We fly observation for fire and border services from clearings and small decks, with no runway, launcher or net.
We need a hybrid uncrewed aircraft: a fixed-wing machine with four lift rotors for take-off and landing.

1. Quantity: 40 a year.
2. Take-off mass 47.6 kg at most. Of this, 6.8 kg is payload: a stabilised camera, its video computer, and a customer's box of 3.7 kg, 84 mm wide, 165 mm long and 125 mm high.
3. Eight hours in the air with that payload, cruising at 28 m/s or faster.
4. At least three minutes of hover per flight, with full lift at least 1.5 times the weight at sea level.
5. Day, thermal and wide-angle views, all the way round without unwinding, from the horizon to straight down.
6. 28 V on board, with 200 W for the payload.
7. No more than 4.1 m span, 2.7 m length and 0.85 m height. It must come apart into loads no longer than 2.5 m.
8. Nothing but the landing gear within 80 mm of level ground.
9. It must stand 3 g in flight and on landing.
10. Any fuel it burns must be jet fuel, the only kind at our sites.
11. Use from −10 to +45 °C, in showers and dust.
12. One outside button stops every drive on the ground. If the main supply fails in flight, control and radio last at least 20 minutes.
13. This is a premium product: mass and reliability come before cost, but we still expect sensible spending.
14. The maker is a small airframe workshop. It can't lay up fibre laminates for skins or spars, and this volume won't pay for hardened moulds.

# The design

### Carrying 467 N twice
At 47.6 kg the aircraft weighs 467 N. Rotors carry that for minutes and the wing for hours. On four 610 mm rotors each lifts 117 N, which takes about 2.3 kW at the shaft (1.5 kW ideal, divided by an efficiency of 0.65), or 9.2 kW in all. Cruise at 31 m/s against an estimated 49 N of drag takes only 1.5 kW of thrust power.

One engine for both would be three times too large for cruise. Batteries for both lose as well: 12 kWh at 0.16 kWh/kg weighs 75 kg. So batteries lift, and a 3 kW two-stroke on jet fuel cruises.

### Booms that carry rotors and tail
A single fuselage with cross-arms needs one structure for the rotors and another for the tail. Two booms, 1,224 mm apart, do both jobs. An inverted V tail closes the frame between them, and its two surfaces serve pitch and yaw.

The engine sits behind the pod. A nose propeller would turn in front of the camera. The 500 mm pusher fits between the rear rotors with more than 50 mm to spare. Rotors of 30 in would hover on less power, but would pass within a few millimetres of it.

### Lift motors sunk in the booms
Each rotor is driven directly by a 64 mm outrunner in a 68 mm well. Hover needs 3.7 N·m (2.3 kW at 6,000 rpm) against 5.5 rated. At 8,000 rpm thrust is 208 N (thrust coefficient 0.069) and torque about 6.5 N·m, under the 8.5 peak. Each motor leans outward by 2 degrees, so that thrust helps torque in yaw. A pin lets its mount sit one way round only.

The boom's shell is formed plastic with two long hatches cut into its top, so a 25 mm square 7075 keel carries the load. Its worst load is a 3 g landing: about 410 N on a front foot gives 155 MPa at the battery dock's screw holes, where the alloy yields at 500. The 16 mm legs, of the same alloy, see about 180 MPa.

### A wing without laminate
One rotor at full thrust and its partner idle twist the centre wing. Formed plastic of 0.95 mm would have about 6% of the torsional stiffness of 0.5 mm aluminium, so the centre wing has aluminium skins, closed by a strip at each edge and tied to the spars by four aluminium ribs. The outer wings carry no rotors. They are formed PC-ABS on foam cores, with a 7075 spar held to the skins by foam tape, since plastic and metal expand differently.

Each outer panel lifts about 131 N per g at 0.49 m from its joint, or 64 N·m. At 3 g the milled joiner sees about 185 MPa of its 276, at the nearest boom bolt's hole.

Each aileron needs about 0.7 N·m at 31 m/s (589 Pa, 0.042 m², 55 mm chord, coefficient 0.5). Its servo is rated at 2 N·m, and arm and horn are equally long.

### Pod, fuel and engine
Formed halves close round plywood frames and two aluminium longerons. The 6.3 litre tank lies under the wing, almost midway between the rotors, so burning fuel hardly moves the balance. It is roto-moulded, which needs only a simple mould. The engine hangs on four rubber isolators, and a flush duct leads air to its fins.

### A camera that rides softly
Pan and tilt have direct-drive motors with encoders, and a slip ring makes pan endless. Bringing the ball to 120°/s in 0.1 s takes about 0.04 N·m, against 0.12 rated; pan takes about 0.08 against 0.25. Gel mounts carry the turret at about 24 Hz, far below the engine's 92 Hz. It has 8 mm of room to sway, and a rubber ring catches it first.

### What each process asks
At 40 a year, the large plastic skins are vacuum-formed and small shaped pieces are sintered in nylon, with openings that let the powder out. Flat frames are cut by laser. Milling and turning serve mainly for bolted joints and bearing seats. Engine, motors, controllers, batteries, servos, propellers, autopilot and connectors are bought.

### Power that stops on command
The generator feeds a 28 V main rail of 18 A. Autopilot, radio and the drive supply hang on a second rail, which a 66 Wh backup battery also feeds. The stop button cuts the drive supply, and with it the engine, servos, turret and the switches of the lift batteries. From take-off to landing the autopilot latches those switches, so a broken wire can't stop the rotors. If it missed a landing, a dead wire couldn't stop them either. So the pressed button also sends a 1 kHz signal down the wire to each switch, which clears the latch and which no broken wire can imitate.

Motor leads lie beside the keel, the front ones in smooth conduits. The main harness runs through the centre wing, and connectors mate by themselves where wing, booms and tail come apart.

### Building and taking apart
Keel, frames and leads go together in the open, and then the boom's shell is bonded round them. Batteries and controllers go in by hatches, and motors drop into their wells onto sockets. Centre wing, outer wings, booms and tail are bolted. The propellers go on last.

### Against the brief
- Mass and payload: met only with little fuel. Empty mass is 41.9 kg before glue and paint, which leaves at most 5.7 kg: the 3.7 kg box and 2.0 kg of fuel.
- Eight hours: missed. Cruise takes about 2.4 kW at the shaft and burns about 1.1 kg/h (0.45 kg/kWh), so the full payload flies for under two hours. With 0.8 kg in the nose and 4.9 kg of fuel it is about 4.5 at most. Metal and sheet in place of laminate cost this fuel. Eight hours need 8.8 kg, 6.8 kg more than the mass limit leaves: will the buyer accept shorter flights, or a heavier aircraft with a larger tank, to be worked out anew?
- Cruise speed: 31 m/s by calculation, to be tested. Stall is near 25 m/s at full mass, and climb only 1 m/s (15 N spare × 31 / 467).
- Hover time: 3.5 minutes (80% of 777 Wh at 10.5 kW), to be tested.
- Lift: 1.78 times the weight, to be tested. At 2,100 m the thinner air brings it to about 1.45.
- Camera: travel met, endless in pan and from 20° above the horizon to straight down. A clear view all round is missed: legs, mast and pusher cross parts of it, and looking aft at the horizon, the pod's belly hides the upper part of the thermal picture. Will the buyer accept this, since turning the aircraft clears the view?
- Power: met. Of the generator's 500 W the payload takes 200 and the second rail at most 168 (6 A). The battery chargers could draw 140, and must be held to the 132 left.
- Size: met, at 3.72 m span, 2.39 m length and 0.75 m height. The longest load is a boom, 2.25 m with its rotors on.
- Ground clearance: met, 97 mm under the pusher.
- 3 g: met by calculation at the joiner, keel and legs; the whole airframe is to be load-tested.
- Jet fuel: met.
- Weather and temperature: to be tested. Hatches have gaskets and connectors are sealed.
- Stop button: met by its circuit, even while the latch holds, and to be tested on every aircraft.
- Backup: 24 minutes at the rail's 6 A limit (80% of 66 Wh at 132 W); met by calculation, to be tested at −10 °C.
- Cost: not costed. No hardened moulds are needed.

One more limit goes into the manual: the nose must hold at least 0.8 kg, as payload or ballast, or the aircraft loses its stability in pitch. So a 0.8 kg steel block, 80 mm wide, 160 mm long and 8 mm thick, not yet in the model, comes with it and is strapped down in the place of the customer's box. The sockets on box and block each bridge two pins of the payload's lead, and the autopilot refuses take-off unless it is told that they are bridged.

Open, and not yet in the model that follows:
- Holding up its release: the answers on flight time and the view, and the limit on charging.
- Not holding it up: the ballast block, still to be drawn.

design.py (build123d, millimetres) builds the pieces and their assembly, and ends with product, the parts list, where each made piece names the folder of its shop programs. Its other words: bodies: what moves as one, the first standing still; joins: how the copies of a body hold; joints: a tree, each at 0 in the pose drawn; loops: pins that close a linkage; cables: drawn only; order: each copy with the way it comes from, and how far; show: about six seconds of the product at work; yearly: how many are made in a year; spec: the ratings, loads, sizes and flows of such a product; drives: what moves each axis; tools: tool points with their payload; balances: it walks, flies, swims or balances. Part 1 of 6:

FILE: design.py
"""Hybrid quadrotor observation aircraft: twin booms, four lift rotors, a pusher engine and a camera turret.

x runs along the span to port, y aft, z up. The feet stand on z = 0, and y = 0 lies midway between the lift rotors.
"""

import functools
import math
from collections import namedtuple

from build123d import *


PORT, STARBOARD = 1, -1
X, Y, Z = Vector(1, 0, 0), Vector(0, 1, 0), Vector(0, 0, 1)
CUT, KEEP = Mode.SUBTRACT, Mode.INTERSECT
BOND, PLAY = 0.12, 0.2  # a glue line, and the play of a glued tube or tab in its hole
SLIDE = 0.4  # of what slides or turns in a sintered hole
HINGE_PLAY, HINGE_PIN = 0.1, (1.5, 10)  # of a hinge's tube or rod in its reamed bearings, and the spring pins that fix a control surface to it
TUBE_R, FIT_PLAY = 3, 0.4  # corners of the square tubes, and their play in a milled fitting that is bonded round them
RIM = 0.12  # a formed half ends this far from its parting plane
STRIP_W, STRIP_T, STRIP_ROOM = 24, 0.5, 1.4  # the joining strips inside the seams of pod and booms, and the flat that a frame leaves them.
SEAT_PLAY, SEAT_GRIP = 0.04, 0.01  # of a ring that is bonded on a turned seat, and of a bearing that is pressed on one (k5)
PLY, THICK_PLY = 3, 6
CLEAR = {3: 3.4, 4: 4.5, 5: 5.5, 6: 6.6}  # clearance holes, ISO 273
PITCH = {3: 0.5, 4: 0.7, 5: 0.8, 6: 1.0}
INSERT_D, INSERT_L = 4, 4  # M3 heat-set insert

# An opening that is drilled in a jig: tap is the length of its thread.
Drilled = namedtuple("Drilled", "d at way depth tap", defaults=[0])

# Pod. Rows: y, half width, bottom, top, height of the widest line.
POD_ROWS = [(-917, 0, 343, 343, 343), (-897, 27, 314, 378, 343), (-850, 53, 285, 416, 343), (-780, 78, 257, 452, 343),
            (-700, 96, 240, 478, 343), (-620, 106, 233, 490, 343), (-550, 110, 232, 491, 343), (-440, 110, 232, 480, 343),
            (-330, 110, 232, 464, 343), (-220, 110, 232, 458, 343), (-60, 110, 232, 463, 343), (190, 110, 232, 464, 343),
            (365, 96, 238, 456, 343)]
POD_FULL = (2.5, 3)  # how square the section is, above and below its widest line
POD_WALL = 2
POD_NOSE, POD_END = POD_ROWS[0][0], POD_ROWS[-1][0]
SEAM_Z, SEAM_GAP = 398, 0.3  # the covers lie above the seam
SEAL_Z, SEAL_T, COVER_SEAL_Y = (390, 404), 1.5, (190, 359)  # a rubber lip behind the seam
LATCH_Y, LATCH_Z, LATCH_D, LATCH_BAR_Z = -840, 400, 12, (378, 389)  # the hatch's front screw
FAIRING_Y = (-160, 180)
CUFF_HALF, CUFF_WALL = 124, 2.5  # sleeve round the wing root
LUG_Y, LUG_Z, LUG_T = (-31, 50), 475, (12, 8)  # tie-down lugs; the front one is forked
SADDLE_WINDOW = (110, 220)
BELLY_BLISTER, BELLY_BLISTER_Y = (44, 92, 5), -332  # width, length and height
LONGERON_X, LONGERON_W, LONGERON_H, LONGERON_TOP = 70, 14, 10, 385
LONGERON_SLOT, LONGERON_LAND = (10, 7.5), 12  # width and depth of the slots from below, and their distance from a frame or screw.
NOSE_FRAME_Y, FRONT_WALL_Y, REAR_WALL_Y, RING_Y = -637, -194, 184, (-110, 100)  # middles of the frames
FIREWALL_T = 3
LONGERON_Y = (NOSE_FRAME_Y - 8, POD_END - FIREWALL_T)
HARNESS_X, HARNESS_Z, HARNESS_D = 36, 382, 18  # cable ways over the tank
DOME_Y, STUB_Y, PUCK_Y, MAST_Y, ALTIMETER_Y = -570, -341, 156, 214, -260
HOOP_W, HOOP_DEPTH, FOOT_H = 16, 7, 9  # hatch hoops
COVER_FEET_Y = (215, 335)
SWITCH_AT, COUPLING_AT = (-810, 330), (-311, 364)  # y, z on the port side
MASTER_AT, GROUND_AT = (-311, 364), (-270, 364)  # y, z on the starboard side
INLET_Y, INLET_D = -850, 32  # cooling air for the nose bay, under the chin
POST_D, POD_BOLT_Y = 16, (-50, 86)  # posts under the wing
CAP_HOLE, FAIRING_CAP_Z = 12, (447, 440)  # the holes over the wing's bolts, and the seats of their caps in the fairing
PITOT_Z = POD_ROWS[0][2]
STATIC_AT = (-400, 330)  # y, z on both flanks, where the pressure is within 5 % of the dynamic one from the free air's.
DECK_Z, DECK_HALF, TAB_X, TAB_W = 285, 90, 66, 24  # underside of the equipment deck
DAMPER_H = 15
SWAY_GAP, SNUBBER_GAP, SNUBBER_HOLE = 8, 2.5, 80  # round the turret in the belly and in its snubber, and the snubber's hole in the deck.
SHELF_Z, SHELF_T = DECK_Z + THICK_PLY + DAMPER_H, 3  # the avionics tray
PILLAR_H = 15  # the turret's dampers stand on pillars
TURRET_PLATE_Z = SHELF_Z + PILLAR_H
TRAY_Y, TRAY_SIZE, TRAY_DAMPERS = -322, (120, 236), (50, 109)  # it lifts out between the longerons
TRAY_UNIT_X, TRAY_UNIT_Y, BOARD_Y = 31, -58, 44  # on the tray
POWER_BOARD, POWER_BOARD_HOLES = (116, 110), (53, 50)
STANDOFF_H, BOARD_T, BOARD_R = 6, 1.6, 3
POWER_SOCKETS = {"generator": (-40, 48), "starboard wing": (-16, 48), "engine": (8, 48), "port wing": (32, 48), "ground": (-26, 37), "switch": (-19, -7), "master": (-44, -23),
                 "payload": (-40, -48), "backup": (-25, -48), "turret": (-6, -48), "autopilot": (12, -48), "radio": (30, -48)}
TANK_Y, TANK_HALF, TANK_Z, TANK_R, TANK_WALL = (-187, 177), 96, (250, 366), 48, 3  # 6.3 litres
TANK_BAND, TANK_PAD = (12, 2.5), (80, 20, 4)  # foam as squeezed, which takes up the tank's scatter and swelling
FILL_AT, VENT_AT, FEED_AT = (18, -128), (-18, 116), (12, -25)  # fittings on top of the tank
TANK_HOLE, FEED_HOLE, GROMMET_WALL = 10, 22, 2  # the feed's grommet passes the clunk with its hose and clamps
BARB, FUEL_HOSE, FEED_DIP, FILL_DIP = 4, 6, 20, TANK_Z[1] - TANK_Z[0] - TANK_WALL - 2  # the fill tube ends 2 mm over the floor, and drains the tank.
CLUNK, CLUNK_Y = (9, 30), 95  # the weighted pick-up, which follows the fuel to either end of the tank
OVERFLOW_AT = (290, 275)  # y, z of the vent's mouth on the starboard side, clear of the silencer
BRACKET_T, BRACKET_R = 2.5, 2.5
PUMP_SHELF_Z, PUMP_SHELF_HALF, PUMP_SHELF_L, PUMP_SHELF_H = 266, 76, 80, 34
PUMP_SHELF_STUDS, PUMP_AT = (68, 22), (42, 44)  # x, z on its back and x, y on its floor

# Bought electronics: width, length, height, distance between the two M4 holes underneath.
AUTOPILOT, RADIO, COMPUTER, BACKUP = (56, 84, 28, 60), (56, 84, 22, 60), (56, 120, 48, 90), (44, 108, 48, 90)
ECU, RECTIFIER, PUMP, GIMBAL_DRIVER, ESC = (56, 90, 26, 60), (56, 90, 34, 60), (34, 56, 32, 36), (26, 56, 14, 40), (50, 80, 20, 56)
COMPUTER_Z, BACKUP_Z, ECU_Z, RECTIFIER_Z = 322, 375, 393, 296
PAYLOAD, PAYLOAD_Y, PAYLOAD_STRAP_Y = (84, 165, 125), -727, (-770, -685)  # the second payload in the nose bay
PAYLOAD_STOP_Y, PAYLOAD_STOP_TOP, PAYLOAD_TAB = (-818, -810), 318, 48

# Wing
WING_Z, NOSE_Y, CHORD, TIP_NOSE_Y, TIP_CHORD = 416, -128, 290, -33, 165
WING_THICK, WING_CAMBER, EDGE = 0.14, 0.03, 1.3  # shares of the chord; half thickness of the trailing edge
SKIN = 0.95
CENTRE_SKIN = 0.5
NOSE_STRIP, NOSE_STRIP_WALL, EDGE_STRIP = (4, 12), 0.85, 8  # the skins' lap on the nose strip, from the nose, and on the strip in the trailing edge.
EDGE_BEAD, EDGE_BEAD_R = 2.5, 1  # the edge strip's round bead, behind the skins' cut edges.
CENTRE_HALF, PANEL_X, PANEL, DIHEDRAL = 665, 666.7, 1078, 2.6
SPAR, SPAR_WALL, SPAR_Y, REAR_SPAR, REAR_SPAR_WALL, REAR_SPAR_Y, SPAR_Z = 25, 1.5, -20, 15, 1.5, 60, -3
WAY_Y, WAY_Z, WAY_D = 20, 9, 16  # cable way through the ribs
PLUG_D, PLUG_L, PLUG_NOSE, PLUG_GAP, PLUG_PLATE_W = 14, 18, 6, 0.4, 28  # blind-mate connectors at the joints that come apart
POD_PLUG_X, PLUG_Z, PANEL_PLUG_PROUD = 24, 404, 0.3
FITTING_T, FITTING_EAR = 12, 9  # the fittings that hang the pod and the booms on the spars
BOOM_BOLT_X = 16  # each side of a boom's middle
CENTRE_RIB_X, CENTRE_RIB_T, CORE_TAIL = (81, 584), 3, 135  # at the pod and at the booms
PANEL_CORE_X, CORE_WAY, CORE_WAY_Z, CORE_R = 22, 8, 4, 7  # start of the outer wing's cores, and the cable groove in a core
SLEEVE_D, SLEEVE_WALL = 9, 1.2
DOWEL_Y, DOWEL_Z = -85, 6
SOCKET_L, JOINER_PLAY, JOINER_REACH, JOINER_BOLT = 230, 0.4, 170, 100
JOINER = SPAR - 2 * SPAR_WALL - JOINER_PLAY
JOINER_POCKET, JOINER_WEB, JOINER_LAND, JOINER_EDGE = 15, 2.4, 8, 1.5  # height of the pockets in its flanks, and their distance from a bolt or end.
WEB_T, WEB_END, WEB_TAPE = 3, 1045, 0.5  # main spar of the outer wing, and the foam tape between it and a skin.
WEB_STATIONS = (THICK_PLY + BOND, SOCKET_L, 450, 650, 800, 930, WEB_END)
WEB_SLOT_X, WEB_SLOT_L, WEB_FLANGE = range(330, 800, 44), 36, 7.5
WEB_Y = SPAR_Y + SPAR / 2 + BOND + WEB_T / 2
HINGE_Y, HINGE_Z, SKIN_END, CLOSER_Y = 92, 4.4, 89, 78  # the closer is the outer wing's rear spar
AILERON_X, HINGE_X, HINGE_T, HORN_X, END_GAP = 320, 698, 3, 560, 0.5  # along the outer wing
TORQUE_TUBE, THIN_WALL, TORQUE_TUBE_REACH = 6, 1, 13
AILERON_PIN_X = (HINGE_X - 20, HINGE_X + 20)
TONGUE, TIP_CAP = 25, 20
BLADE_WALL, BLADE_ROOM, BLADE_VENT_Y = 1.2, (0.1, 0.75), 50  # the blades are hollow over these shares of their span and chord
# Winglet blades: nose and chord at the root, then x, z, nose and chord at the tip.
BLADES = [(5, 123, 1192, 190, 149, 42), (-24, 144, 1187, -79, 164, 58)]

# Servo linkage. Its origin lies on the servo's axis in the pushrod's plane; x runs along the hinge.
ARM, PUSHROD, ARM_X, SERVO_PLAY = 22, 58, (-6, -2), 0.3
SERVO_T, SERVO_Y, SERVO_X, EAR_X, EAR_T, EAR_HOLES = 15, (-9, 26.5), (-40.5, -8), -17, 2, (-13, 30.5)  # 15 mm wing servo
COVER_D, COVER_AT, COVER_SCREW, COVER_BOSS = 72, (-18, 9), 30.5, 4.5
FAIRING_X, FAIRING_R, FAIRING_W, FAIRING_END, FAIRING_WALL = -0.5, 29.5, 19, 31, 1.5  # the tail's fairings are round
WEDGE_ROWS = [(-31, 4, 18), (-23, 8, 23), (-10, 9.5, 29), (8, 9.5, 35), (27, 9.5, 38), (46, 9.5, 40)]  # the wing's are wedges: y, half width, top
WEDGE_MOUTH = [(FAIRING_END, 22), (44, 44)]  # y and z of the rear edge, which leans out over the pushrod
WING_SERVO_Z, WING_CROWN, TAIL_SERVO_Z, TAIL_CROWN = 7.5, 14.6, 0.5, 10.4  # crown: top of the cover's bosses
BRIDGE_HALF, BRIDGE_W, BRIDGE_Z = 40, 14, (-5, -1)  # carries the wing's servo cover
COVER_X = HORN_X + COVER_AT[0]
WING_SERVO_Y = HINGE_Y - math.sqrt(PUSHROD**2 - (WING_SERVO_Z - HINGE_Z) ** 2)
COVER_Y = WING_SERVO_Y + COVER_AT[1]
SERVO_RIB_X = (COVER_X - BRIDGE_HALF - PLY / 2, COVER_X + BRIDGE_HALF + PLY / 2)

# Booms. Rows as for the pod.
BOOM_X, BOOM_HALF, SADDLE_Z = 612, 39.5, WING_Z - 14
BOOM_ROWS = [(-853, 0, 335, 335, 335), (-838, 18, 319, 360, 336), (-800, 32, 305, 391, 340), (-755, 38, 299, 402, 344),
             *((y, BOOM_HALF, 298, top, 346) for y, top in ((-700, 400), (-620, 394), (-320, 394), (-110, SADDLE_Z), (100, SADDLE_Z), (360, 394), (870, 394))),
             (1000, 37, 302, 391, 349), (1100, 32, 312, 388, 353), (1200, 26, 328, 386, 358)]
BOOM_FULL, BOOM_WALL = (3.2, 3.2), 1.5
BOOM_END = BOOM_ROWS[-1][0]
KEEL, KEEL_WALL, KEEL_Z, KEEL_Y = 25, 2, 304, (-710, 865)
KEEL_TOP = KEEL_Z + KEEL
CONDUIT_D, CONDUIT_WALL, CONDUIT_Y = 17, 0.5, (-563, 95)  # leads a front motor's cables past the battery and the wing posts
CHANNEL_X, CHANNEL_Z, CHANNEL_D = 23, 317, CONDUIT_D + PLAY  # its way through the frames, on each side of the keel.
FRAME_WAY_HALF, FRAME_WAY_Z, FRAME_WAY_R = 28, (334, 372), 6  # cable way over the keel
BAY_Y, BAY_Z, BAY_FRAME_Y, BAY_FRAME_T, BAY_WEB = (-512, -136), 372, (-505, -143), 18, 7  # battery bay
BAY_SCREW_Z = 388  # top of the bosses that take the battery hatch
CONTROLLER_BAY_Y, CONTROLLER_FRAME_Y, HATCH_LIP = (78, 447), (85, 440), (34.4, 35.6, 366)  # the lip: x inside and outside, lower edge.
HATCH_GASKET, HATCH_GAP = 1.6, 1.15  # the hatch's screws squeeze its sponge gasket into this gap.
BATTERY, BATTERY_R, BATTERY_Y, STRAP_Y, BATTERY_TRAY_T = (68, 340, 56), 17, -324, (-420, -230), 2  # 1.2 litres
DOCK, DOCK_Y, DOCK_BLADES = (44, 110, 24, 60), -129, (30, 16, 10)  # the pack drops onto the dock's blades
ARMING_AT, CHARGING_AT = (118, 353), (148, 353)  # y, z on a boom's starboard flank, under the controller hatch
BOOM_VENT_AT, BOOM_VENT_D = (-523, 350), 22  # airs the battery's bay
JUNCTION_Y, JUNCTION_BOARD, JUNCTION_HOLES, JUNCTION_H = 130, (44, 60), 25, 10
JUNCTION_SOCKETS = {"harness": (0, -14), "battery": (-10, 0), "tail": (10, 0), "front controller": (-10, 14), "rear controller": (10, 14)}
ESC_Y = (250, 375)
TAIL_FRAME_Y, END_FRAME_Y, TAIL_TUBE, TAIL_TUBE_WALL, TAIL_TUBE_Y = (750, 850), 1190, 25, 1, (740, 1288)
TAIL_PLUG_D, END_FRAME_T, TAIL_FRAME_WAY = TAIL_TUBE - 2 * TAIL_TUBE_WALL - PLAY, 12, (25, 337, 10)
FOOT_Y, FOOT_D, RAKE = (-442, 633), 30, 19
LEG_D, LEG_WALL, LEG_L, LEG_PIN_Z, LEG_BOSS_X = 16, 1.5, 368, 348, 32
LEG_WAY = Vector(0, -math.sin(math.radians(RAKE)), math.cos(math.radians(RAKE)))  # from the foot up
UNDER_ROD_Y, WICK_FOOT = 874, 10
KEEL_SADDLE_Y, KEEL_SADDLE_W, FLANK_SCREW_Z, FLANK_BOSS = (-700, -620, -466, -50, 622), 18, 325, 9
ARCH_Y, ARCH_W, ARCH_WAY, UPPER_SCREW_Z = -72, 10, (48, 20), 372  # the upper screws go into the arch and the rear post frame

# Lift units
ROTOR_Y, PARKED = 660, (-10, -1, -1, -18)  # port front, port rear, starboard front, starboard rear
WELL_D, MOTOR_D, MOTOR_H, MOTOR_BOLTS, PEDESTAL_D, PEDESTAL_TOP = 68, 64, 57, 20, 28, 83
MOTOR_BASE_D, MOTOR_BASE_T, MOTOR_SHAFT_D = 52, 6.5, 10
STACK_D, STACK_L, STACK_SLOTS, STACK_SLOT, AIR_GAP, END_TURNS = 57, 42, 24, (10, 3), 0.4, 3  # the wound core, its slots' depth and width, and the room for its coils at each end.
STACK_FOOT = MOTOR_BASE_T + END_TURNS
STACK_TOP = STACK_FOOT + STACK_L
BELL_CEILING, BEARING_TUBE_TOP = STACK_TOP + END_TURNS, STACK_TOP + END_TURNS / 2
MOUNT_D, MOUNT_H, MOUNT_BORE, MOUNT_SCREWS, MOUNT_COUNTERBORE, MOUNT_SINK = 54, 9, 28, 22, 8, 5
MOUNT_PIN, MOUNT_PIN_AT, MOUNT_PIN_PROUD = (3, 10), (-7, 20), 3  # lets the mount sit on the keel one way round only
MOTOR_PLUG, MOTOR_PLUG_NOSE, MOTOR_PLUG_Y, MOTOR_SOCKET = (34, 15, 9), (29, 10), 41, (52, 18, 12)  # on the wing's side of each motor
MOTOR_PLUG_Z, MOTOR_PLUG_ARM = 5, (26, 3.5)  # the plug's face over the motor's seat, and the flat arm that carries it under the bell's rim.
WELL_NOTCH_D, WELL_NOTCH_Y = 44, 33  # passes the motor's plug
CANT, WELL_Z = 2, 392  # each motor leans outward about the rim of its well, so that its thrust helps its torque in yaw
MOTOR_VENTS, MOTOR_VENT_D = (22, 12), 16  # air for each motor's fan, in the boom's underside
HUB_D, HUB_H, HUB_BOLTS, PILOT_D, CLAMP_D, CLAMP_T = 36, 14, 10, 10, 30, 3
# Blade rows: radius, chord, angle, thickness.
ROTOR_ROWS = [(8, 26, 6, 11), (45, 40, 25, 8), (90, 54, 24, 6), (150, 50, 16, 4.5), (220, 38, 11, 3.2), (275, 25, 9, 2.2), (305, 11, 8, 1.3)]
PUSHER_ROWS = [(10, 30, 25, 17), (45, 36, 50, 12), (85, 48, 46, 8.5), (130, 52, 34, 6), (180, 48, 25.5, 4.5), (225, 38, 21.5, 3), (250, 28, 19.5, 2)]

# Tail. A panel's x runs down its slope from the boom's axis, so its stations are negative.
TAIL_Z, TAIL_SLOPE, TAIL_PANEL, TAIL_Y, TAIL_CHORD = 365, 40.5, 572, 1268, 135
TAIL_THICK, TOP_THICK, TAIL_EDGE, TAIL_WALL, TAIL_FLANGE = 0.15, 0.11, 0.6, 1, 3.5
TAIL_SPLIT, RUDDER_ENDS, TAIL_HORN = 250, (60, 545), 306
TAIL_HINGE_Y, TAIL_HINGE_LUG, TAIL_LUG_D, RUDDER_R, RUDDER_ROD = 98, 5, 10, 5.2, 4
RUDDER_PIN_X = ((TAIL_SPLIT + RUDDER_ENDS[0]) / 2, TAIL_HORN - 25)
TAIL_SPAR, TAIL_SPAR_Y, TAIL_SPAR_ENDS, TAIL_ROOM_Y = 10, 15, (18, 560), (22.3, 86)
TAIL_RIB_X = (365, 425, 485)
STUB_L, TOP_ROD, TOP_ROD_Y, TOP_ROD_REACH, TOP_SCREW = 30, 8, 40, 20, 11
TOP_PIN, TOP_PIN_Y, TOP_FIT = (4, 30), 86, 0.05  # the pins that key the top's incidence, and their play and the rod's in the panels' reamed bores.
TOP_BLISTER, TOP_BLISTER_Y = (96, 44, 6), 45  # width, length and height
CONE_WALL, CONE_SLEEVE, CONE_BULKHEAD_Y, ROOT_BLOCK = 1.5, 2, (1270, 1292), 45  # the panel is solid round its spar up to the last of these stations
CONE_END, CONE_D, TAIL_BOLT_Y, TAIL_BOLT_X = 1425, 40, 1235, 17
WICK_Y, SKID_ROD_Y, SKID_ROD_LEAN = 1378, 1307, 35
CORNER_X = BOOM_X - TAIL_PANEL * math.cos(math.radians(TAIL_SLOPE))
CORNER_Z = TAIL_Z + TAIL_PANEL * math.sin(math.radians(TAIL_SLOPE))
TOP_HALF = CORNER_X - STUB_L
TAIL_SERVO_Y = TAIL_HINGE_Y - math.sqrt(PUSHROD**2 - TAIL_SERVO_Z**2)

# Engine. Its origin lies on the crankshaft, in the rear face of the engine frame.
CRANK_Z, PUSHER_Y, PUSHER_ANGLE = 348, 615, 27
ISOLATOR_H, ISOLATOR_AT = 20, (60, 54)
FRAME_SIZE, FRAME_R, FRAME_T, FRAME_BORE, FRAME_BOLTS = (148, 136), 14, 6, 56, 37
FRAME_WINDOW, FRAME_WINDOW_AT, FRAME_WINDOW_R = (88, 20), 50, 6
ENGINE_Y = POD_END + ISOLATOR_H + FRAME_T
PUSHER_HUB_D, PUSHER_HUB_H, PUSHER_BOLTS, PUSHER_CLAMP_T = 50, 24, 16, 4
FLANGE_Y = PUSHER_Y - PUSHER_HUB_H / 2 - ENGINE_Y
CRANKCASE = [(46, 0), (46, 22), (43, 26), (37, 28), (37, 34), (42, 40), (42, 98), (38, 110), (27, 122), (22, 140), (19, 186), (22, 188), (22, FLANGE_Y - 14)]  # radius and y, from the generator aft
CYLINDER_Y, BARREL_D, HEAD_Z, PLUG_CAP_D, PLUG_CAP_Z = 69, 54, 86, 14, 120
FINS, FIN_T = [(42, 68), (48, 74), (54, 76), (60, 76), (66, 76), (72, 76), (78, 74), (84, 70)], 2  # z and diameter
COIL_AT, COIL_D = (-47, 12), 20  # x, z of the ignition coil
SILENCER_D, SILENCER_Y, SILENCER_Z = 62, (24, 154), -78
SHROUD_T, SHROUD_HALF, SHROUD_R, PLUG_HOLE = 1, 43, 20, 18  # inside: half width and the shoulders' radius
SHROUD_ARC, SHROUD_CENTRE = 124, (72, -14)  # radius, and y and z of the centre, of its back
SHROUD_SIDE = [(27, 48), (108, 48), (124, 90), (124, 120), (27, 120)]  # y and z of its trimmed edge
SHROUD_SCREW_Y, SHROUD_SCREW_Z = (47, 69), 58
# The cooling duct is sunk in the pod's back. Its roof and floor as y and z, and its ramp as half width and y.
DUCT_ROOF, DUCT_FLOOR = [(345, 460), (383, 460), (414, 447)], [(186, 463), (356, 422), (396, 422), (414, 402)]
DUCT_HALF, DUCT_WALL, DUCT_R = SHROUD_HALF + SHROUD_T, 1.5, 8
RAMP = [(14, DUCT_FLOOR[0][0]), (20, 250), (DUCT_HALF, 330)]
STARTER_FLATS, STARTER_Z = 17, (10, 22)  # hexagon for the ground starter's socket
THROTTLE_AT = (88, 32)  # x, y of the throttle linkage
THROTTLE_BRACKET_H, THROTTLE_BRACKET_L, THROTTLE_BRACKET_X, THROTTLE_SCREWS = 40, 72, 48, (55, 13)
SIDE_WAY, CENTRE_WAY = (80, 322, 16), 25  # x, z and size of the hose and cable ways in the firewall, and the generator lead's
FIREWALL_VENT_X, FIREWALL_VENT_D = 48, 24

# Turret. Its origin is the middle of the ball.
TURRET_Y, TURRET_Z, LOOK_DOWN = -518, 191, 20
BALL_R, BALL_HALF, BALL_WALL, BALL_SPLIT, BALL_FACE, BALL_SCREWS = 70, 51, 2.5, -30, -52, 55
BALL_GASKET, BALL_GAP, BALL_SPIGOT = 1, 0.73, (4, 1.2, 0.3)  # the gasket and the gap that it is squeezed to
BALL_LAND_D = 124  # a narrow land blunts the front half's edge
HUB_X, HUB_RECESS = 42, 45  # floor and size of the recess that a tilt cup reaches into
Window = namedtuple("Window", "x z d rim sunk")  # rim: y of its standing rim; sunk: how far the glass lies behind that
WINDOWS = {"Day": Window(9, -23, 42, -78, 6), "Thermal": Window(10, 21, 38, -59, 1), "Wide-angle": Window(-31, -20, 20, -68, 2)}
GLASS_T, RIM_WALL, RIM_FOOT, RIM_FLARE = 2, 3, -40, 5  # each rim flares by this angle down to its foot
BROW_Y, BROW_R, BROW_TIP = -57, 25, (-24, 33, 5)  # a raised drop round the thermal window, and x, z and radius of its tip
YOKE_R, YOKE_TOP, YOKE_WALL, CHEEK_X, CHEEK_FACE = 73, 84, 2.5, 52, 64
YOKE_ROWS = [(0, YOKE_R, -YOKE_R, YOKE_R), (22, 72, -YOKE_R, 71), (44, 70, -72, 63), (YOKE_TOP, 66, -56, 46)]  # z, half width, front and rear
COWL_EDGE_Z, COWL_EDGE_R, COWL_SLANT = 40, 22, 8  # the cowl's edge between the arms: its height in front, its corners, and how it falls aft
BALL_ROOM, BROW_ROOM = BALL_R + 1.5, (76, 38, -25)  # in the cowl: radius for the ball, and radius, half width and end for its brow.
CHEEK_COVER_D, CHEEK_SCREWS, CHEEK_ROOM = 64, 27.5, 40
TILT_BEARING, TILT_BEARING_X, TILT_MOTOR, TILT_MOTOR_X = (17, 26, 5), 44.5, (17, 40, 10), 52  # bore, outside, width
CUP_D, CUP_ENDS, CUP_FLANGE, CUP_LIP_D = 42, (43.5, 59), (46, 57), 23  # the flange's size and its face
AXLE_X, AXLE_BORE, AXLE_SCREW_X, HUB_FLAT = (30, 62), 8, 35.5, 12
HUB = Rot(-30, 0, 0)  # the hubs are turned so that their screws are reached from behind, under the cowl's edge.
CAMERA, CAMERA_SCREWS, GYRO, DESICCANT = (56, 70, 58), 12, (16, 16, 6), (25, 25, 6)
CAMERA_Y = 18  # its body lies behind the tilt axis, as a counterweight to lenses and windows.
CAMERA_FRONT, CAMERA_BACK = CAMERA_Y - CAMERA[1] / 2, CAMERA_Y + CAMERA[1] / 2
PAN_BEARING, PAN_BEARING_Z, PAN_MOTOR, PAN_MOTOR_Z = (30, 42, 7), 93, (26, 50, 10), 111
PAN_FLANGE_D, PAN_FLANGE_T, PAN_FLANGE_SCREWS, HOUSING_D, HOUSING_Z, HOUSING_SCREWS = 68, 3, 29, 62, 90, 28
HOUSING_TOP, PAN_ENCODER_Z, PAN_ENCODER, TILT_ENCODER = TURRET_PLATE_Z - TURRET_Z, 122, (20, 32, 4), (17, 27, 4)
TURRET_PLATE, TURRET_DAMPERS, GIMBAL_DRIVER_Y, PAN_LEAD_X, PAN_LEAD_WAY = (124, 124), (50, 50), 47, 20, 8


# ---------------------------------------------------------------- Features that many pieces share

def facing(at, way):
    """A place whose z points that way."""
    return Plane(tuple(at), z_dir=tuple(way)).location


def block(x0, x1, y0, y1, z0, z1, mode=Mode.ADD):
    with Locations(((x0 + x1) / 2, (y0 + y1) / 2, (z0 + z1) / 2)):
        Box(abs(x1 - x0), abs(y1 - y0), abs(z1 - z0), mode=mode)


def rod(d, at, way, length, mode=Mode.ADD):
    with Locations(facing(at, way)):
        Cylinder(d / 2, length, align=(Align.CENTER, Align.CENTER, Align.MIN), mode=mode)


def bore(d, at, way, length):
    rod(d, at, way, length, CUT)


def drill(holes):
    """Plain holes, and tapped ones with their core drilled on past the thread."""
    for hole in holes:
        if hole.tap:
            bore(hole.d, hole.at, hole.way, hole.tap)
        if hole.depth > hole.tap:
            bore(hole.d - PITCH[hole.d] if hole.tap else hole.d, hole.at, hole.way, hole.depth)


def turned(profile, mode=Mode.ADD):
    """Revolves an outline of (radius, z) about z."""
    with BuildSketch(Plane.XZ) as outline:
        with BuildLine():
            Polyline(*profile, close=True)
        make_face()
    revolve(outline.sketch, Axis.Z, mode=mode)


def ring(inner, outer, height, edge=0.3):
    with BuildPart() as part:
        Cylinder(outer / 2, height, align=(Align.CENTER, Align.CENTER, Align.MIN))
        Hole(inner / 2)
        chamfer(part.edges().filter_by(GeomType.CIRCLE), edge)
    return part.part


def round_tube(d, wall, length):
    """Along z from 0."""
    with BuildPart() as part:
        with BuildSketch():
            Circle(d / 2)
            Circle(d / 2 - wall, mode=CUT)
        extrude(amount=length)
    return part.part


def square_tube(size, wall, ends, holes):
    """Along y, with its underside on z = 0."""
    with BuildPart() as part:
        with BuildSketch(Plane.XZ.offset(-ends[1])):
            with Locations((0, size / 2)):
                RectangleRounded(size, size, TUBE_R)
                RectangleRounded(size - 2 * wall, size - 2 * wall, TUBE_R - wall, mode=CUT)
        extrude(amount=ends[1] - ends[0])
        drill(holes)
    return part.part


def circle_of(radius, count, start=45):
    return [(radius * math.cos(a), radius * math.sin(a)) for a in (math.radians(start + 360 * k / count) for k in range(count))]


def corners(x, y):
    return [(x, y), (-x, y), (-x, -y), (x, -y)]


def handed(make):
    """The function draws the port piece; the starboard one is its mirror image."""
    port = functools.cache(make)

    @functools.wraps(make)
    def either(side=PORT):
        if side == PORT:
            return port()
        with BuildPart() as part:
            add(port())
            mirror(about=Plane.YZ, mode=Mode.REPLACE)
        return part.part
    return either


# ---------------------------------------------------------------- Pod and boom lines

Body = namedtuple("Body", "rows full sections")
POD, BOOM = Body(tuple(POD_ROWS), POD_FULL, 48), Body(tuple(BOOM_ROWS), BOOM_FULL, 72)
RUN_OUT = 240  # the lines are faired this far past the open end
LEAN = math.tan(math.radians(1.5))  # draft at the parting of the formed halves


def sizes_at(body, y, wall=0):
    """Half width, bottom, top and widest line at y, a wall's thickness inside the skin. The lines leave the nose square and never overshoot a row."""
    if wall:
        near = [(sizes_at(body, y + wall * math.sin(a)), wall * math.cos(a)) for a in map(math.radians, range(-80, 81, 10))]
        return min(s[0] - d for s, d in near), max(s[1] + d for s, d in near), min(s[2] - d for s, d in near), sizes_at(body, y)[3]
    rows = body.rows
    knots = [math.sqrt(row[0] - rows[0][0]) for row in rows]
    u = math.sqrt(max(y - rows[0][0], 0))
    k = min(sum(knot <= u for knot in knots), len(rows) - 1) - 1
    step = knots[k + 1] - knots[k]
    t, beyond, sizes = min((u - knots[k]) / step, 1), max(u - knots[-1], 0), []
    for column in range(1, 5):
        rates = [(b[column] - a[column]) / (q - p) for a, b, p, q in zip(rows, rows[1:], knots, knots[1:])]
        slopes = [rates[0], *(2 * p * q / (p + q) if p * q > 0 else 0 for p, q in zip(rates, rates[1:])), rates[-1]]
        sizes.append((1 + 2 * t) * (1 - t) ** 2 * rows[k][column] + t * t * (3 - 2 * t) * rows[k + 1][column]
                     + step * t * (1 - t) * ((1 - t) * slopes[k] - t * slopes[k + 1]) + beyond * slopes[-1])
    return tuple(sizes)


def oval(y, sizes, full):
    """A closed section across y: a superellipse in two halves."""
    half, bottom, top, mid = sizes
    points = []
    for k in range(17):
        across, up = math.sin(math.pi * k / 16), -math.cos(math.pi * k / 16)
        n, high = (full[0], top - mid) if up > 0 else (full[1], mid - bottom)
        r = (abs(across) ** n + abs(up) ** n) ** (-1 / n)
        x = half * r * across if 0 < k < 16 else 0
        points.append((x, mid + (high - LEAN * x) * r * up))
    halves = []
    for side in (PORT, STARBOARD):
        ways = [Vector(side, 0, LEAN) * half * math.pi / 16, Vector(-side, 0, LEAN) * half * math.pi / 16]
        halves.append(Edge.make_spline([Vector(side * x, y, z) for x, z in points], ways, parameters=list(range(17)), scale=False))
    return Wire(halves)


@functools.cache
def fullness(body, wall):
    """Inside an even wall, a section is a little squarer than outside."""
    half = max(row[1] for row in body.rows)
    return [math.log(0.5) / math.log((half * 0.5 ** (1 / n) - wall * math.sqrt(0.5)) / (half - wall)) for n in body.full]


@functools.cache
def hull(body, wall=0, past=0):
    """The solid body, or with a wall the room inside it, which runs on past the open end."""
    nose = body.rows[0][0] + wall
    first, last = math.sqrt(0.1), math.sqrt(body.rows[-1][0] + RUN_OUT - nose)
    stations = [nose + (first + (last - first) * k / (body.sections - 1)) ** 2 for k in range(body.sections)]
    lofted = Solid.make_loft([oval(y, sizes_at(body, y, wall), fullness(body, wall)) for y in stations])
    return lofted.split(Plane.XZ.offset(-body.rows[-1][0] - past))


@functools.cache
def shell_of(body, wall):
    return hull(body).cut(hull(body, wall, 1))


def frame_outline(body, wall, y, thickness):
    """The largest flat outline that fits the shell over a frame's thickness, in the frame's own x and z."""
    a, b = (sizes_at(body, y + s * thickness / 2, wall + BOND) for s in (-1, 1))
    return Plane.XZ.to_local_coords(Face(oval(0, (min(a[0], b[0]), max(a[1], b[1]), min(a[2], b[2]), a[3]), fullness(body, wall))))


def between_strips(body, wall, y, thickness):
    """The lowest and highest z of a frame that the joining strips pass."""
    faces = [sizes_at(body, y + s * thickness / 2) for s in (-1, 1)]
    return max(face[1] for face in faces) + wall + STRIP_ROOM, min(face[2] for face in faces) - wall - STRIP_ROOM


@functools.cache
def seam_band(body, wall):
    """Lies inside the seam all round a body, half on each of its halves."""
    with BuildPart() as part:
        add(hull(body, wall + BOND, 1))
        block(-STRIP_W / 2, STRIP_W / 2, body.rows[0][0], body.rows[-1][0], 200, 520, KEEP)
        add(hull(body, wall + BOND + STRIP_T, 1), mode=CUT)
    return part.part


def joining_strip(body, wall, runs, holes):
    """Glass-epoxy strip that laps a seam. Runs are (y0, y1, z0, z1)."""
    with BuildPart() as part:
        for run in runs:
            block(-STRIP_W, STRIP_W, *run)
        add(seam_band(body, wall), mode=KEEP)
        drill(hole for hole in holes if abs(Vector(hole.at).X) < STRIP_W and any(y0 < Vector(hole.at).Y < y1 for y0, y1, _, _ in runs))
    return part.part


def flank(body, y, z):
    """The point of the port side at y and z."""
    half, bottom, top, mid = sizes_at(body, y)
    n, high = (body.full[0], top - mid) if z > mid else (body.full[1], mid - bottom)
    return Vector(half * (1 - abs((z - mid) / (high - LEAN * half)) ** n) ** (1 / n), y, z)


def on_flank(body, y, z):
    """A place on the port side, with z square to the skin."""
    at = flank(body, y, z)
    return Plane(at, z_dir=(flank(body, y + 1, z) - at).cross(flank(body, y, z + 1) - at))


def on_starboard(place):
    """The mirror image of a place on the port side."""
    across = lambda v: Vector(-v.X, v.Y, v.Z)
    return Plane(across(place.origin), z_dir=across(place.z_dir))


def crown_z(y):
    return sizes_at(POD, y)[2]


# ---------------------------------------------------------------- Wing and tail sections

Foil = namedtuple("Foil", "nose chord thick camber edge")
ROOT_FOIL = Foil(NOSE_Y, CHORD, WING_THICK, WING_CAMBER, EDGE)
TAIL_FOIL, TOP_FOIL = (Foil(0, TAIL_CHORD, thick, 0, TAIL_EDGE) for thick in (TAIL_THICK, TOP_THICK))


def panel_foil(x):
    """The section of the outer wing at x from its root."""
    return ROOT_FOIL._replace(nose=NOSE_Y + (TIP_NOSE_Y - NOSE_Y) * x / PANEL, chord=CHORD + (TIP_CHORD - CHORD) * x / PANEL)


def foil_point(foil, s, side, inset=0):
    """y and z at the share s of the chord, on the upper (1) or lower (-1) face of a NACA four-digit section."""
    def outside(s):
        half = 5 * foil.thick * (0.2969 * math.sqrt(s) - 0.126 * s - 0.3516 * s**2 + 0.2843 * s**3 - 0.1036 * s**4)
        mean = foil.camber * (1 - ((s - 0.4) / (0.4 if s < 0.4 else 0.6)) ** 2)
        return Vector(foil.nose + s * foil.chord, (mean + side * half) * foil.chord + side * foil.edge * s)
    along = (outside(s + 1e-6) - outside(s)).normalized() if s else Vector(0, side)
    point = outside(s) + Vector(along.Y, -along.X) * side * inset
    return point.X, point.Y


def foil_z(foil, y, side, inset=0):
    return foil_point(foil, (y - foil.nose) / foil.chord, side, inset)[1]


def foil_side(foil, x, side, inset=0, start=None, end=None, lift=0, square=False):
    """One face of a section as a curve at x, from the nose or start to the trailing edge or end. Its ends lie upright under the outline's, or square to it."""
    first = 0 if start is None else math.sqrt((start - foil.nose) / foil.chord)
    last = 1 if end is None else math.sqrt((end - foil.nose) / foil.chord)
    points = [foil_point(foil, (first + (last - first) * k / 14) ** 2, side, inset) for k in range(15)]
    if not square:
        points[0] = (points[0][0] if start is None else start, points[0][1])
        points[-1] = (foil.nose + foil.chord if end is None else end, points[-1][1])
    return Edge.make_spline([Vector(x, y, z + side * lift) for y, z in points], parameters=list(range(15)))


def closed(a, b):
    """Two curves that run the same way, joined at both ends."""
    links = [Edge.make_line(a @ t, b @ t) for t in (0, 1) if ((a @ t) - (b @ t)).length > 1e-6]
    return Wire([a, *links, b])


def foil_wire(foil, x=0, inset=0, start=None, end=None):
    return closed(*(foil_side(foil, x, side, inset, start, end) for side in (1, -1)))


def foil_face(foil, inset=0, start=None, end=None):
    """The section as a sketch in y and z."""
    return Plane.YZ.to_local_coords(Face(foil_wire(foil, 0, inset, start, end)))


def foil_bar(foil, x0, x1, inset=0, start=None, end=None):
    return Solid.extrude(Face(foil_wire(foil, x0, inset, start, end)), (x1 - x0, 0, 0))


def panel_bar(x0, x1, inset=0, start=None, end=None):
    """A length of the tapered outer wing."""
    return Solid.make_loft([foil_wire(panel_foil(x), x, inset, start, end) for x in (x0, x1)], ruled=True)

def skin_wire(foil, x, side, end=None):
    return closed(*(foil_side(foil, x, side, inset, end=end, lift=RIM) for inset in (0, SKIN)))


def blister(size, place):
    """A low dome of (width, length, height) on a skin, whose z points out of it. It runs on under the skin."""
    width, length, height = size
    with BuildPart() as part:
        for grown, z in ((1.12, -height / 2), (1, 0), (0.75, 0.6 * height), (0.4, 0.92 * height), (0.1, height)):
            with BuildSketch(place.offset(z)):
                Ellipse(grown * width / 2, grown * length / 2)
        loft()
    return part.part


INSIDE, CENTRE_INSIDE = (skin + BOND - RIM for skin in (SKIN, CENTRE_SKIN))  # ribs and tongues lie this far under the wing's outline
OUTSIDE = -BOND - RIM


# ---------------------------------------------------------------- Pod

SWITCH_PLACE, COUPLING_PLACE, OVERFLOW_PLACE = on_flank(POD, *SWITCH_AT), on_flank(POD, *COUPLING_AT), on_starboard(on_flank(POD, *OVERFLOW_AT))
BELLY_Z = sizes_at(POD, 0)[1]
MASTER_PLACE, GROUND_PLACE = (on_starboard(on_flank(POD, *spot)) for spot in (MASTER_AT, GROUND_AT))
INLET_PLACE = Plane((0, INLET_Y, sizes_at(POD, INLET_Y)[1]), x_dir=X, z_dir=(0, sizes_at(POD, INLET_Y + 0.5)[1] - sizes_at(POD, INLET_Y - 0.5)[1], -1))
STATIC_PLACES = {PORT: on_flank(POD, *STATIC_AT), STARBOARD: on_starboard(on_flank(POD, *STATIC_AT))}
TURRET_WELL_D, TURRET_WELL_H = 2 * (YOKE_R + SWAY_GAP), 26


def pod_holes(side):
    """The two holes under the pump let a driver reach its screws, and drain the bay."""
    fittings = [(12.2, SWITCH_PLACE), (12.2, COUPLING_PLACE)] if side == PORT else [(8.2, OVERFLOW_PLACE), (16.2, MASTER_PLACE), (16.2, GROUND_PLACE)]
    return [Drilled(15, (0, MAST_Y, BELLY_Z - 4), Z, 12), Drilled(32.2, (0, ALTIMETER_Y, BELLY_Z - 4), Z, 12), Drilled(8.2, (0, POD_NOSE - 3, PITOT_Z), Y, 10),
            *(Drilled(d, place.origin + place.z_dir * 3, -place.z_dir, 9) for d, place in [*fittings, (8.2, STATIC_PLACES[side]), (INLET_D + 0.2, INLET_PLACE)]),
            *(Drilled(9, (x, PUMP_SHELF_Y + y, BELLY_Z - 2), Z, 12) for x, y in PUMP_SCREWS if side == PORT)]


def make_pod_half(side):
    with BuildPart() as part:
        add(shell_of(POD, POD_WALL))
        block(side * RIM, side * 150, POD_NOSE - 5, POD_END + 5, 200, SEAM_Z - SEAM_GAP, KEEP)
        drill(pod_holes(side))
        bore(TURRET_WELL_D, (0, TURRET_Y, BELLY_Z - 4), Z, TURRET_WELL_H + 4)
    return part.part


POD_STRIPS = {"Chin": (PAYLOAD_STOP_Y[1] + 2, TURRET_Y - TURRET_WELL_D / 2 - 2), "Middle": (TURRET_Y + TURRET_WELL_D / 2 + 2, ALTIMETER_Y - 18),
              "Belly": (ALTIMETER_Y + 18, POD_END - FIREWALL_T - 2)}


def make_pod_strip(name):
    return joining_strip(POD, POD_WALL, [(*POD_STRIPS[name], 200, PITOT_Z)], pod_holes(STARBOARD))


def make_belly_blister():
    """Bonded over the seam behind the turret. Its rim is left about 1 mm thick."""
    place, (width, length, height) = Plane((0, BELLY_BLISTER_Y, BELLY_Z), x_dir=X, z_dir=-Z), BELLY_BLISTER
    with BuildPart() as part:
        add(blister(BELLY_BLISTER, place))
        with BuildSketch(place):
            Ellipse(width / 2 - 0.2, length / 2 - 3)
        extrude(amount=2 * height, both=True, mode=KEEP)
        with Locations((0, 0, -BOND)):
            add(hull(POD), mode=CUT)
    return part.part


HOOP_Y = (DOME_Y, STUB_Y)
HATCH_HOLES = [*(Drilled(9, (x, y, crown_z(y)), -Z, crown_z(y) - SEAM_Z - 8) for y in HOOP_Y for x in (LONGERON_X, -LONGERON_X)),
               *(Drilled(8.5, (0, y, crown_z(y) + 3), -Z, 9) for y in HOOP_Y), Drilled(7, (0, LATCH_Y, crown_z(LATCH_Y) + 4), -Z, 12)]


def make_nose_hatch():
    with BuildPart() as part:
        add(shell_of(POD, POD_WALL))
        block(-150, 150, POD_NOSE - 5, FAIRING_Y[0] - 2 * SEAM_GAP, SEAM_Z + SEAM_GAP, 520, KEEP)
        drill(HATCH_HOLES)
    return part.part


def cover_feet(stations):
    """Columns that stand on the longerons."""
    for y in stations:
        for x in (LONGERON_X, -LONGERON_X):
            rod(LONGERON_W, (x, y, LONGERON_TOP), Z, 120)


def cover_screw_holes(stations):
    for y in stations:
        for x in (LONGERON_X, -LONGERON_X):
            bore(CLEAR[4], (x, y, LONGERON_TOP), Z, FOOT_H)
            bore(8.5, (x, y, LONGERON_TOP + FOOT_H), Z, 120)


def make_hatch_hoop(y):
    """Stiffens the hatch, screws it to the longerons and carries an antenna.."""
    with BuildPart() as part:
        block(-120, 120, y - HOOP_W / 2, y + HOOP_W / 2, SEAL_Z[1] + 1, 520)
        add(Solid.extrude(Face(oval(y - HOOP_W, sizes_at(POD, y, POD_WALL + HOOP_DEPTH), POD_FULL)), (0, 2 * HOOP_W, 0)), mode=CUT)
        cover_feet([y])
        add(hull(POD, POD_WALL + BOND, 1), mode=KEEP)
        cover_screw_holes([y])
        bore(8.2, (0, y, crown_z(y) - 20), Z, 25)
    return part.part


def make_hatch_bridge():
    """Ties the pod's halves under the hatch's tip, and takes its front screw.."""
    with BuildPart() as part:
        block(-70, 70, LATCH_Y - LATCH_D / 2 - 1, LATCH_Y + LATCH_D / 2 + 1, *LATCH_BAR_Z)
        add(hull(POD, POD_WALL + BOND, 1), mode=KEEP)
        rod(LATCH_D, (0, LATCH_Y, LATCH_BAR_Z[1]), Z, LATCH_Z - LATCH_BAR_Z[1])
        bore(INSERT_D, (0, LATCH_Y, LATCH_Z), -Z, INSERT_L + 2)
    return part.part


def make_hatch_boss():
    """Bonded in the hatch's tip, round its front screw.."""
    with BuildPart() as part:
        rod(LATCH_D + 2, (0, LATCH_Y, LATCH_Z), Z, 40)
        add(hull(POD, POD_WALL + BOND, 1), mode=KEEP)
        bore(CLEAR[3], (0, LATCH_Y, LATCH_Z), Z, 4)
        bore(6.5, (0, LATCH_Y, LATCH_Z + 4), Z, 40)
    return part.part


POST_AT = [(x, y) for x in (LONGERON_X, -LONGERON_X) for y in POD_BOLT_Y]
FAIRING_CAP_AT = [(x, y, FAIRING_CAP_Z[POD_BOLT_Y.index(y)]) for x, y in POST_AT]


@functools.cache
def wing_root():
    """The back of the pod over the wing, with a sleeve round the wing root."""
    with BuildPart() as part:
        add(shell_of(POD, POD_WALL))
        block(-150, 150, *FAIRING_Y, SEAM_Z + SEAM_GAP, 520, KEEP)
        with Locations((0, 0, WING_Z)):
            add(foil_bar(ROOT_FOIL, -CUFF_HALF, CUFF_HALF, OUTSIDE - CUFF_WALL, end=NOSE_Y + CHORD + 2.5))
        for y, thick in zip(LUG_Y, LUG_T):
            block(-thick / 2, thick / 2, y - 8, y + 8, WING_Z + 15, LUG_Z)
            rod(16, (-thick / 2, y, LUG_Z), X, thick)
            bore(8, (-thick / 2, y, LUG_Z), X, thick)
        block(-LUG_T[0] / 6, LUG_T[0] / 6, LUG_Y[0] - 9, LUG_Y[0] + 9, crown_z(LUG_Y[0]) + 2, LUG_Z + 9, CUT)
        rod(24, (0, PUCK_Y, crown_z(PUCK_Y) - 8), Z, 8.5)
        with BuildPart():  # a well round each bolt
            for x, y in POST_AT:
                rod(CAP_HOLE + 7, (x, y, WING_Z), Z, 50)
            add(hull(POD, POD_WALL / 2, 1), mode=KEEP)
            for x, y, z in FAIRING_CAP_AT:
                rod(CAP_HOLE + 7, (x, y, WING_Z), Z, z - WING_Z)
        with Locations((0, 0, WING_Z)):
            add(foil_bar(ROOT_FOIL, -150, 150, OUTSIDE, end=NOSE_Y + CHORD + BOND), mode=CUT)
        for x, y, z in FAIRING_CAP_AT:
            bore(POST_D + 1, (x, y, WING_Z - 20), Z, 20)
            bore(CAP_HOLE + 1.6, (x, y, WING_Z), Z, z - SKIN - WING_Z)
            bore(CAP_HOLE, (x, y, WING_Z), Z, 50)
            bore(CAP_HOLE + 4, (x, y, z), Z, 20)
        bore(8.2, (0, PUCK_Y, crown_z(PUCK_Y) - 9), Z, 12)
    return part.part


def under_wing(gap, mode):
    block(-150, 150, NOSE_Y - 4 - gap, NOSE_Y + CHORD + 4 + gap, SEAM_Z - 5, WING_Z + gap, mode)


def make_wing_fairing():
    """Laid on the wing root from above and bonded, with the tie-down lugs."""
    with BuildPart() as part:
        add(wing_root())
        under_wing(2 * SEAM_GAP, CUT)
    return part.part


def make_wing_saddle():
    """The sleeve's lower half, bonded to the lower skin. A seam parts it from the fairing, so that each finds its own skin."""
    with BuildPart() as part:
        add(wing_root())
        under_wing(0, KEEP)
        with BuildSketch(Plane.XY.offset(WING_Z)):
            with Locations((0, WAY_Y)):
                RectangleRounded(*SADDLE_WINDOW, 20)
        extrude(amount=-20, mode=CUT)
    return part.part


def duct_side(wall):
    """The duct as seen from the side, open upward ahead of its lip; with a wall, the way through it."""
    (lip_y, top), bend, (outlet, eaves) = DUCT_ROOF
    floor = [(y + wall / 2, z + wall) for y, z in DUCT_FLOOR]
    with BuildSketch(Plane.YZ, mode=Mode.PRIVATE) as outline:
        Polygon(*floor, (outlet + wall / 2, eaves - 1.5 * wall), (bend[0], top - wall), (lip_y, top - wall), (lip_y, top + 20), (floor[0][0], top + 20), align=None)
    return outline.sketch


def duct(wall=0):
    """A ramp that widens aft to the shroud's width, and runs on under a roof with round edges."""
    (lip_y, top), _, (outlet, eaves) = DUCT_ROOF
    with BuildPart() as part:
        extrude(duct_side(wall), DUCT_HALF - wall, both=True)
        fillet([edge for edge in part.edges() if abs(edge.center().X) > 1 and edge.center().Y > lip_y + 1 and edge.center().Z > eaves], DUCT_R - wall)
        with BuildSketch(Plane.XY.offset(DUCT_FLOOR[-1][1])):
            with BuildLine():
                flare = Spline(*((x - wall, y) for x, y in RAMP), tangents=[(0.05, 1), (0.05, 1)])
                Polyline(flare @ 1, (DUCT_HALF + 1, outlet + 5), (DUCT_HALF + 20, outlet + 5), (DUCT_HALF + 20, RAMP[0][1]), flare @ 0)
            make_face()
            mirror(about=Plane.YZ)
        extrude(amount=100, mode=CUT)
    return part.part


def make_rear_cover():
    """A flush inlet in its back takes ram air, and leads it down behind the firewall into the cylinder's shroud."""
    ramp, hood = (duct().split(Plane.XZ.offset(-DUCT_ROOF[0][0]), keep) for keep in (Keep.TOP, Keep.BOTTOM))
    with BuildPart() as part:
        cover_feet(COVER_FEET_Y)
        add(ramp)
        add(hull(POD, POD_WALL / 2, 1), mode=KEEP)
        add(shell_of(POD, POD_WALL).intersect(Solid.make_box(300, POD_END, 120, Plane((-150, FAIRING_Y[1] + 2 * SEAM_GAP, SEAM_Z + SEAM_GAP)))))
        add(hood)
        add(duct(DUCT_WALL), mode=CUT)
        cover_screw_holes(COVER_FEET_Y)
    return part.part


def make_nose_block():
    """Ties the halves together at the nose and holds the airspeed probe.."""
    with BuildPart() as part:
        add(hull(POD, POD_WALL + BOND, 1))
        block(-60, 60, POD_NOSE, POD_NOSE + 18, 280, SEAM_Z, KEEP)
        bore(8.2, (0, POD_NOSE, PITOT_Z), Y, 20)
    return part.part


def tank_section(gap):
    with BuildSketch(mode=Mode.PRIVATE) as outline:
        RectangleRounded(2 * (TANK_HALF + gap), TANK_Z[1] - TANK_Z[0] + 2 * gap, TANK_R + gap)
    return outline.sketch


def pod_frame(y, holes=(), tabs=(), round_tank=False):
    """A plywood frame under the seam, with windows for the longerons, the harness and tabs of (x, width).."""
    with BuildPart() as part:
        with BuildSketch(Plane.XZ):
            add(frame_outline(POD, POD_WALL, y, THICK_PLY))
            with Locations((0, SEAM_Z - 1 + 100)):
                Rectangle(300, 200, mode=CUT)
            with Locations((0, between_strips(POD, POD_WALL, y, THICK_PLY)[0])):
                Rectangle(300, 20, align=(Align.CENTER, Align.MAX), mode=CUT)
            with Locations(*[(side * (flank(POD, y, SEAM_Z).X - POD_WALL - SEAL_T - 2 + 20), SEAL_Z[0] - 0.5 + 10) for side in (PORT, STARBOARD)]):
                Rectangle(40, 20, mode=CUT)  # room for the seal
            with Locations(*[(x, LONGERON_TOP - LONGERON_H / 2) for x in (LONGERON_X, -LONGERON_X)]):
                Rectangle(LONGERON_W + PLAY, LONGERON_H + PLAY, mode=CUT)
            for x, width in tabs:
                with Locations((x, DECK_Z + THICK_PLY / 2)):
                    Rectangle(width + PLAY, THICK_PLY + PLAY, mode=CUT)
            if round_tank:
                with Locations((0, sum(TANK_Z) / 2)):
                    add(tank_section(TANK_BAND[1]), mode=CUT)
            for x, z, d in holes:
                with Locations((x, z)):
                    Circle(d / 2, mode=CUT)
        extrude(amount=THICK_PLY / 2, both=True)
    return part.part


def unit_holes(unit, z):
    return [(x, z, CLEAR[4]) for x in (unit[3] / 2, -unit[3] / 2)]


HARNESS_HOLES = [(x, HARNESS_Z, HARNESS_D) for x in (HARNESS_X, 0, -HARNESS_X)]
DECK_TABS = [(TAB_X, TAB_W), (-TAB_X, TAB_W)]
TANK_WALL_WAYS = [(0, 345, 40), *((side * x, z, d) for side in (PORT, STARBOARD) for x, z, d in ((62, 335, 56), (30, 266, 40)))]  # x, z and size of the air ways in the tank walls
NOSE_WAY = (78, 330, 16)  # x, z and size of the cable ways in the nose frame


def make_nose_frame():
    ways = [(side * NOSE_WAY[0], *NOSE_WAY[1:]) for side in (PORT, STARBOARD)]
    return pod_frame(NOSE_FRAME_Y, unit_holes(COMPUTER, COMPUTER_Z) + unit_holes(BACKUP, BACKUP_Z) + ways, [*DECK_TABS, (0, PAYLOAD_TAB)])


def make_front_tank_wall():
    return pod_frame(FRONT_WALL_Y, HARNESS_HOLES + TANK_WALL_WAYS, DECK_TABS)


def make_rear_tank_wall():
    studs = [(side * PUMP_SHELF_STUDS[0], PUMP_SHELF_Z + PUMP_SHELF_STUDS[1], CLEAR[4]) for side in (PORT, STARBOARD)]
    return pod_frame(REAR_WALL_Y, HARNESS_HOLES + studs + TANK_WALL_WAYS)


def make_tank_ring():
    return pod_frame(RING_Y[0], HARNESS_HOLES, round_tank=True)


LONGERON_HOLES = [*(Drilled(4, (0, y, 0), -Z, LONGERON_H + 3, LONGERON_H + 2) for y in HOOP_Y + COVER_FEET_Y),
                  *(Drilled(CLEAR[6], (0, y, 0), -Z, LONGERON_H + 3) for y in POD_BOLT_Y),
                  Drilled(4, (0, LONGERON_Y[1], -LONGERON_H / 2), -Y, 15, 12)]
LONGERON_LANDS = [(NOSE_FRAME_Y, *HOOP_Y, FRONT_WALL_Y, RING_Y[0]), (RING_Y[1], REAR_WALL_Y), COVER_FEET_Y]
LONGERON_SLOTS = [(a + LONGERON_LAND, b - LONGERON_LAND) for lands in LONGERON_LANDS for a, b in zip(lands, lands[1:])]


def make_longeron():
    """A channel between its frames and screws, and solid under the wing.."""
    with BuildPart() as part:
        block(-LONGERON_W / 2, LONGERON_W / 2, *LONGERON_Y, -LONGERON_H, 0)
        with BuildSketch(Plane.XY.offset(-LONGERON_H)):
            for front, rear in LONGERON_SLOTS:
                with Locations((0, (front + rear) / 2)):
                    SlotOverall(rear - front, LONGERON_SLOT[0], rotation=90)
        extrude(amount=LONGERON_SLOT[1], mode=CUT)
        drill(LONGERON_HOLES)
    return part.part


TURRET_DAMPER_AT = [(x, TURRET_Y + y) for x, y in corners(*TURRET_DAMPERS)]
TRAY_DAMPER_AT = [(x, TRAY_Y + y) for x, y in corners(*TRAY_DAMPERS)]
DECK_Y = (NOSE_FRAME_Y + THICK_PLY / 2, FRONT_WALL_Y - THICK_PLY / 2)


def make_deck():
    """Carries the turret and the avionics on their dampers.."""
    with BuildPart() as part:
        with BuildSketch():
            with Locations((0, sum(DECK_Y) / 2)):
                Rectangle(2 * DECK_HALF, DECK_Y[1] - DECK_Y[0])
                with GridLocations(2 * TAB_X, 0, 2, 1):
                    Rectangle(TAB_W, DECK_Y[1] - DECK_Y[0] + 2 * THICK_PLY)
            with Locations((0, TURRET_Y)):
                Circle(SNUBBER_HOLE / 2, mode=CUT)
            with Locations((0, TRAY_Y)):
                RectangleRounded(100, 190, 20, mode=CUT)
            with Locations(*TURRET_DAMPER_AT, *TRAY_DAMPER_AT):
                Circle(CLEAR[4] / 2, mode=CUT)
        extrude(amount=THICK_PLY)
    return part.part


def make_payload_shelf():
    """Spans the nose bay from the nose frame to the stop.."""
    front, rear = PAYLOAD_STOP_Y[1] + BOND, NOSE_FRAME_Y - THICK_PLY / 2
    with BuildPart() as part:
        with BuildSketch():
            with Locations((0, (front + rear) / 2)):
                Rectangle(PAYLOAD[0], rear - front)
                Rectangle(PAYLOAD_TAB, rear - front + 2 * THICK_PLY - PLAY)
        extrude(amount=THICK_PLY)
    return part.part


def make_payload_stop():
    """A low frame that carries the shelf's front end and keeps the payload from sliding forward.."""
    with BuildPart() as part:
        block(-80, 80, *PAYLOAD_STOP_Y, BELLY_Z, PAYLOAD_STOP_TOP)
        add(hull(POD, POD_WALL + BOND, 1), mode=KEEP)
        block(-(PAYLOAD_TAB + PLAY) / 2, (PAYLOAD_TAB + PLAY) / 2, *PAYLOAD_STOP_Y, DECK_Z - PLAY / 2, DECK_Z + THICK_PLY + PLAY / 2, CUT)
    return part.part


def plug_plate(size, thickness, plugs, posts=()):
    """A plywood plate that holds connectors where two parts of the aircraft meet. It is bonded with the connectors mated.."""
    with BuildPart() as part:
        with BuildSketch():
            Rectangle(*size)
            for d, places in ((PLUG_D, plugs), (POST_D, posts)):
                for place in places:
                    with Locations(place):
                        Circle((d + PLAY) / 2, mode=CUT)
        extrude(amount=thickness)
    return part.part


def make_pod_plug_plate():
    return plug_plate((2 * LONGERON_X + LONGERON_W, PLUG_PLATE_W), THICK_PLY, [(POD_PLUG_X, 0), (-POD_PLUG_X, 0)])


TRAY_UNIT_SCREWS = [(x, TRAY_UNIT_Y + y) for x, y in corners(TRAY_UNIT_X, AUTOPILOT[3] / 2)]
STANDOFF_AT = [(x, BOARD_Y + y) for x, y in corners(*POWER_BOARD_HOLES)]
TRAY_HOLES = [Drilled(3, (x, y, SHELF_T), -Z, 7, 6) for x, y in STANDOFF_AT]


def make_avionics_tray():
    with BuildPart() as part:
        with BuildSketch():
            RectangleRounded(*TRAY_SIZE, 8)
            with Locations((0, BOARD_Y)):
                RectangleRounded(84, 90, 10, mode=CUT)
            with Locations(*TRAY_UNIT_SCREWS, *corners(*TRAY_DAMPERS)):
                Circle(CLEAR[4] / 2, mode=CUT)
        extrude(amount=SHELF_T)
        drill(TRAY_HOLES)
    return part.part


def bare_board(size, holes):
    with BuildPart() as part:
        with BuildSketch():
            RectangleRounded(*size, BOARD_R)
            with Locations(*holes):
                Circle(1.6, mode=CUT)
        extrude(amount=BOARD_T)
    return part.part
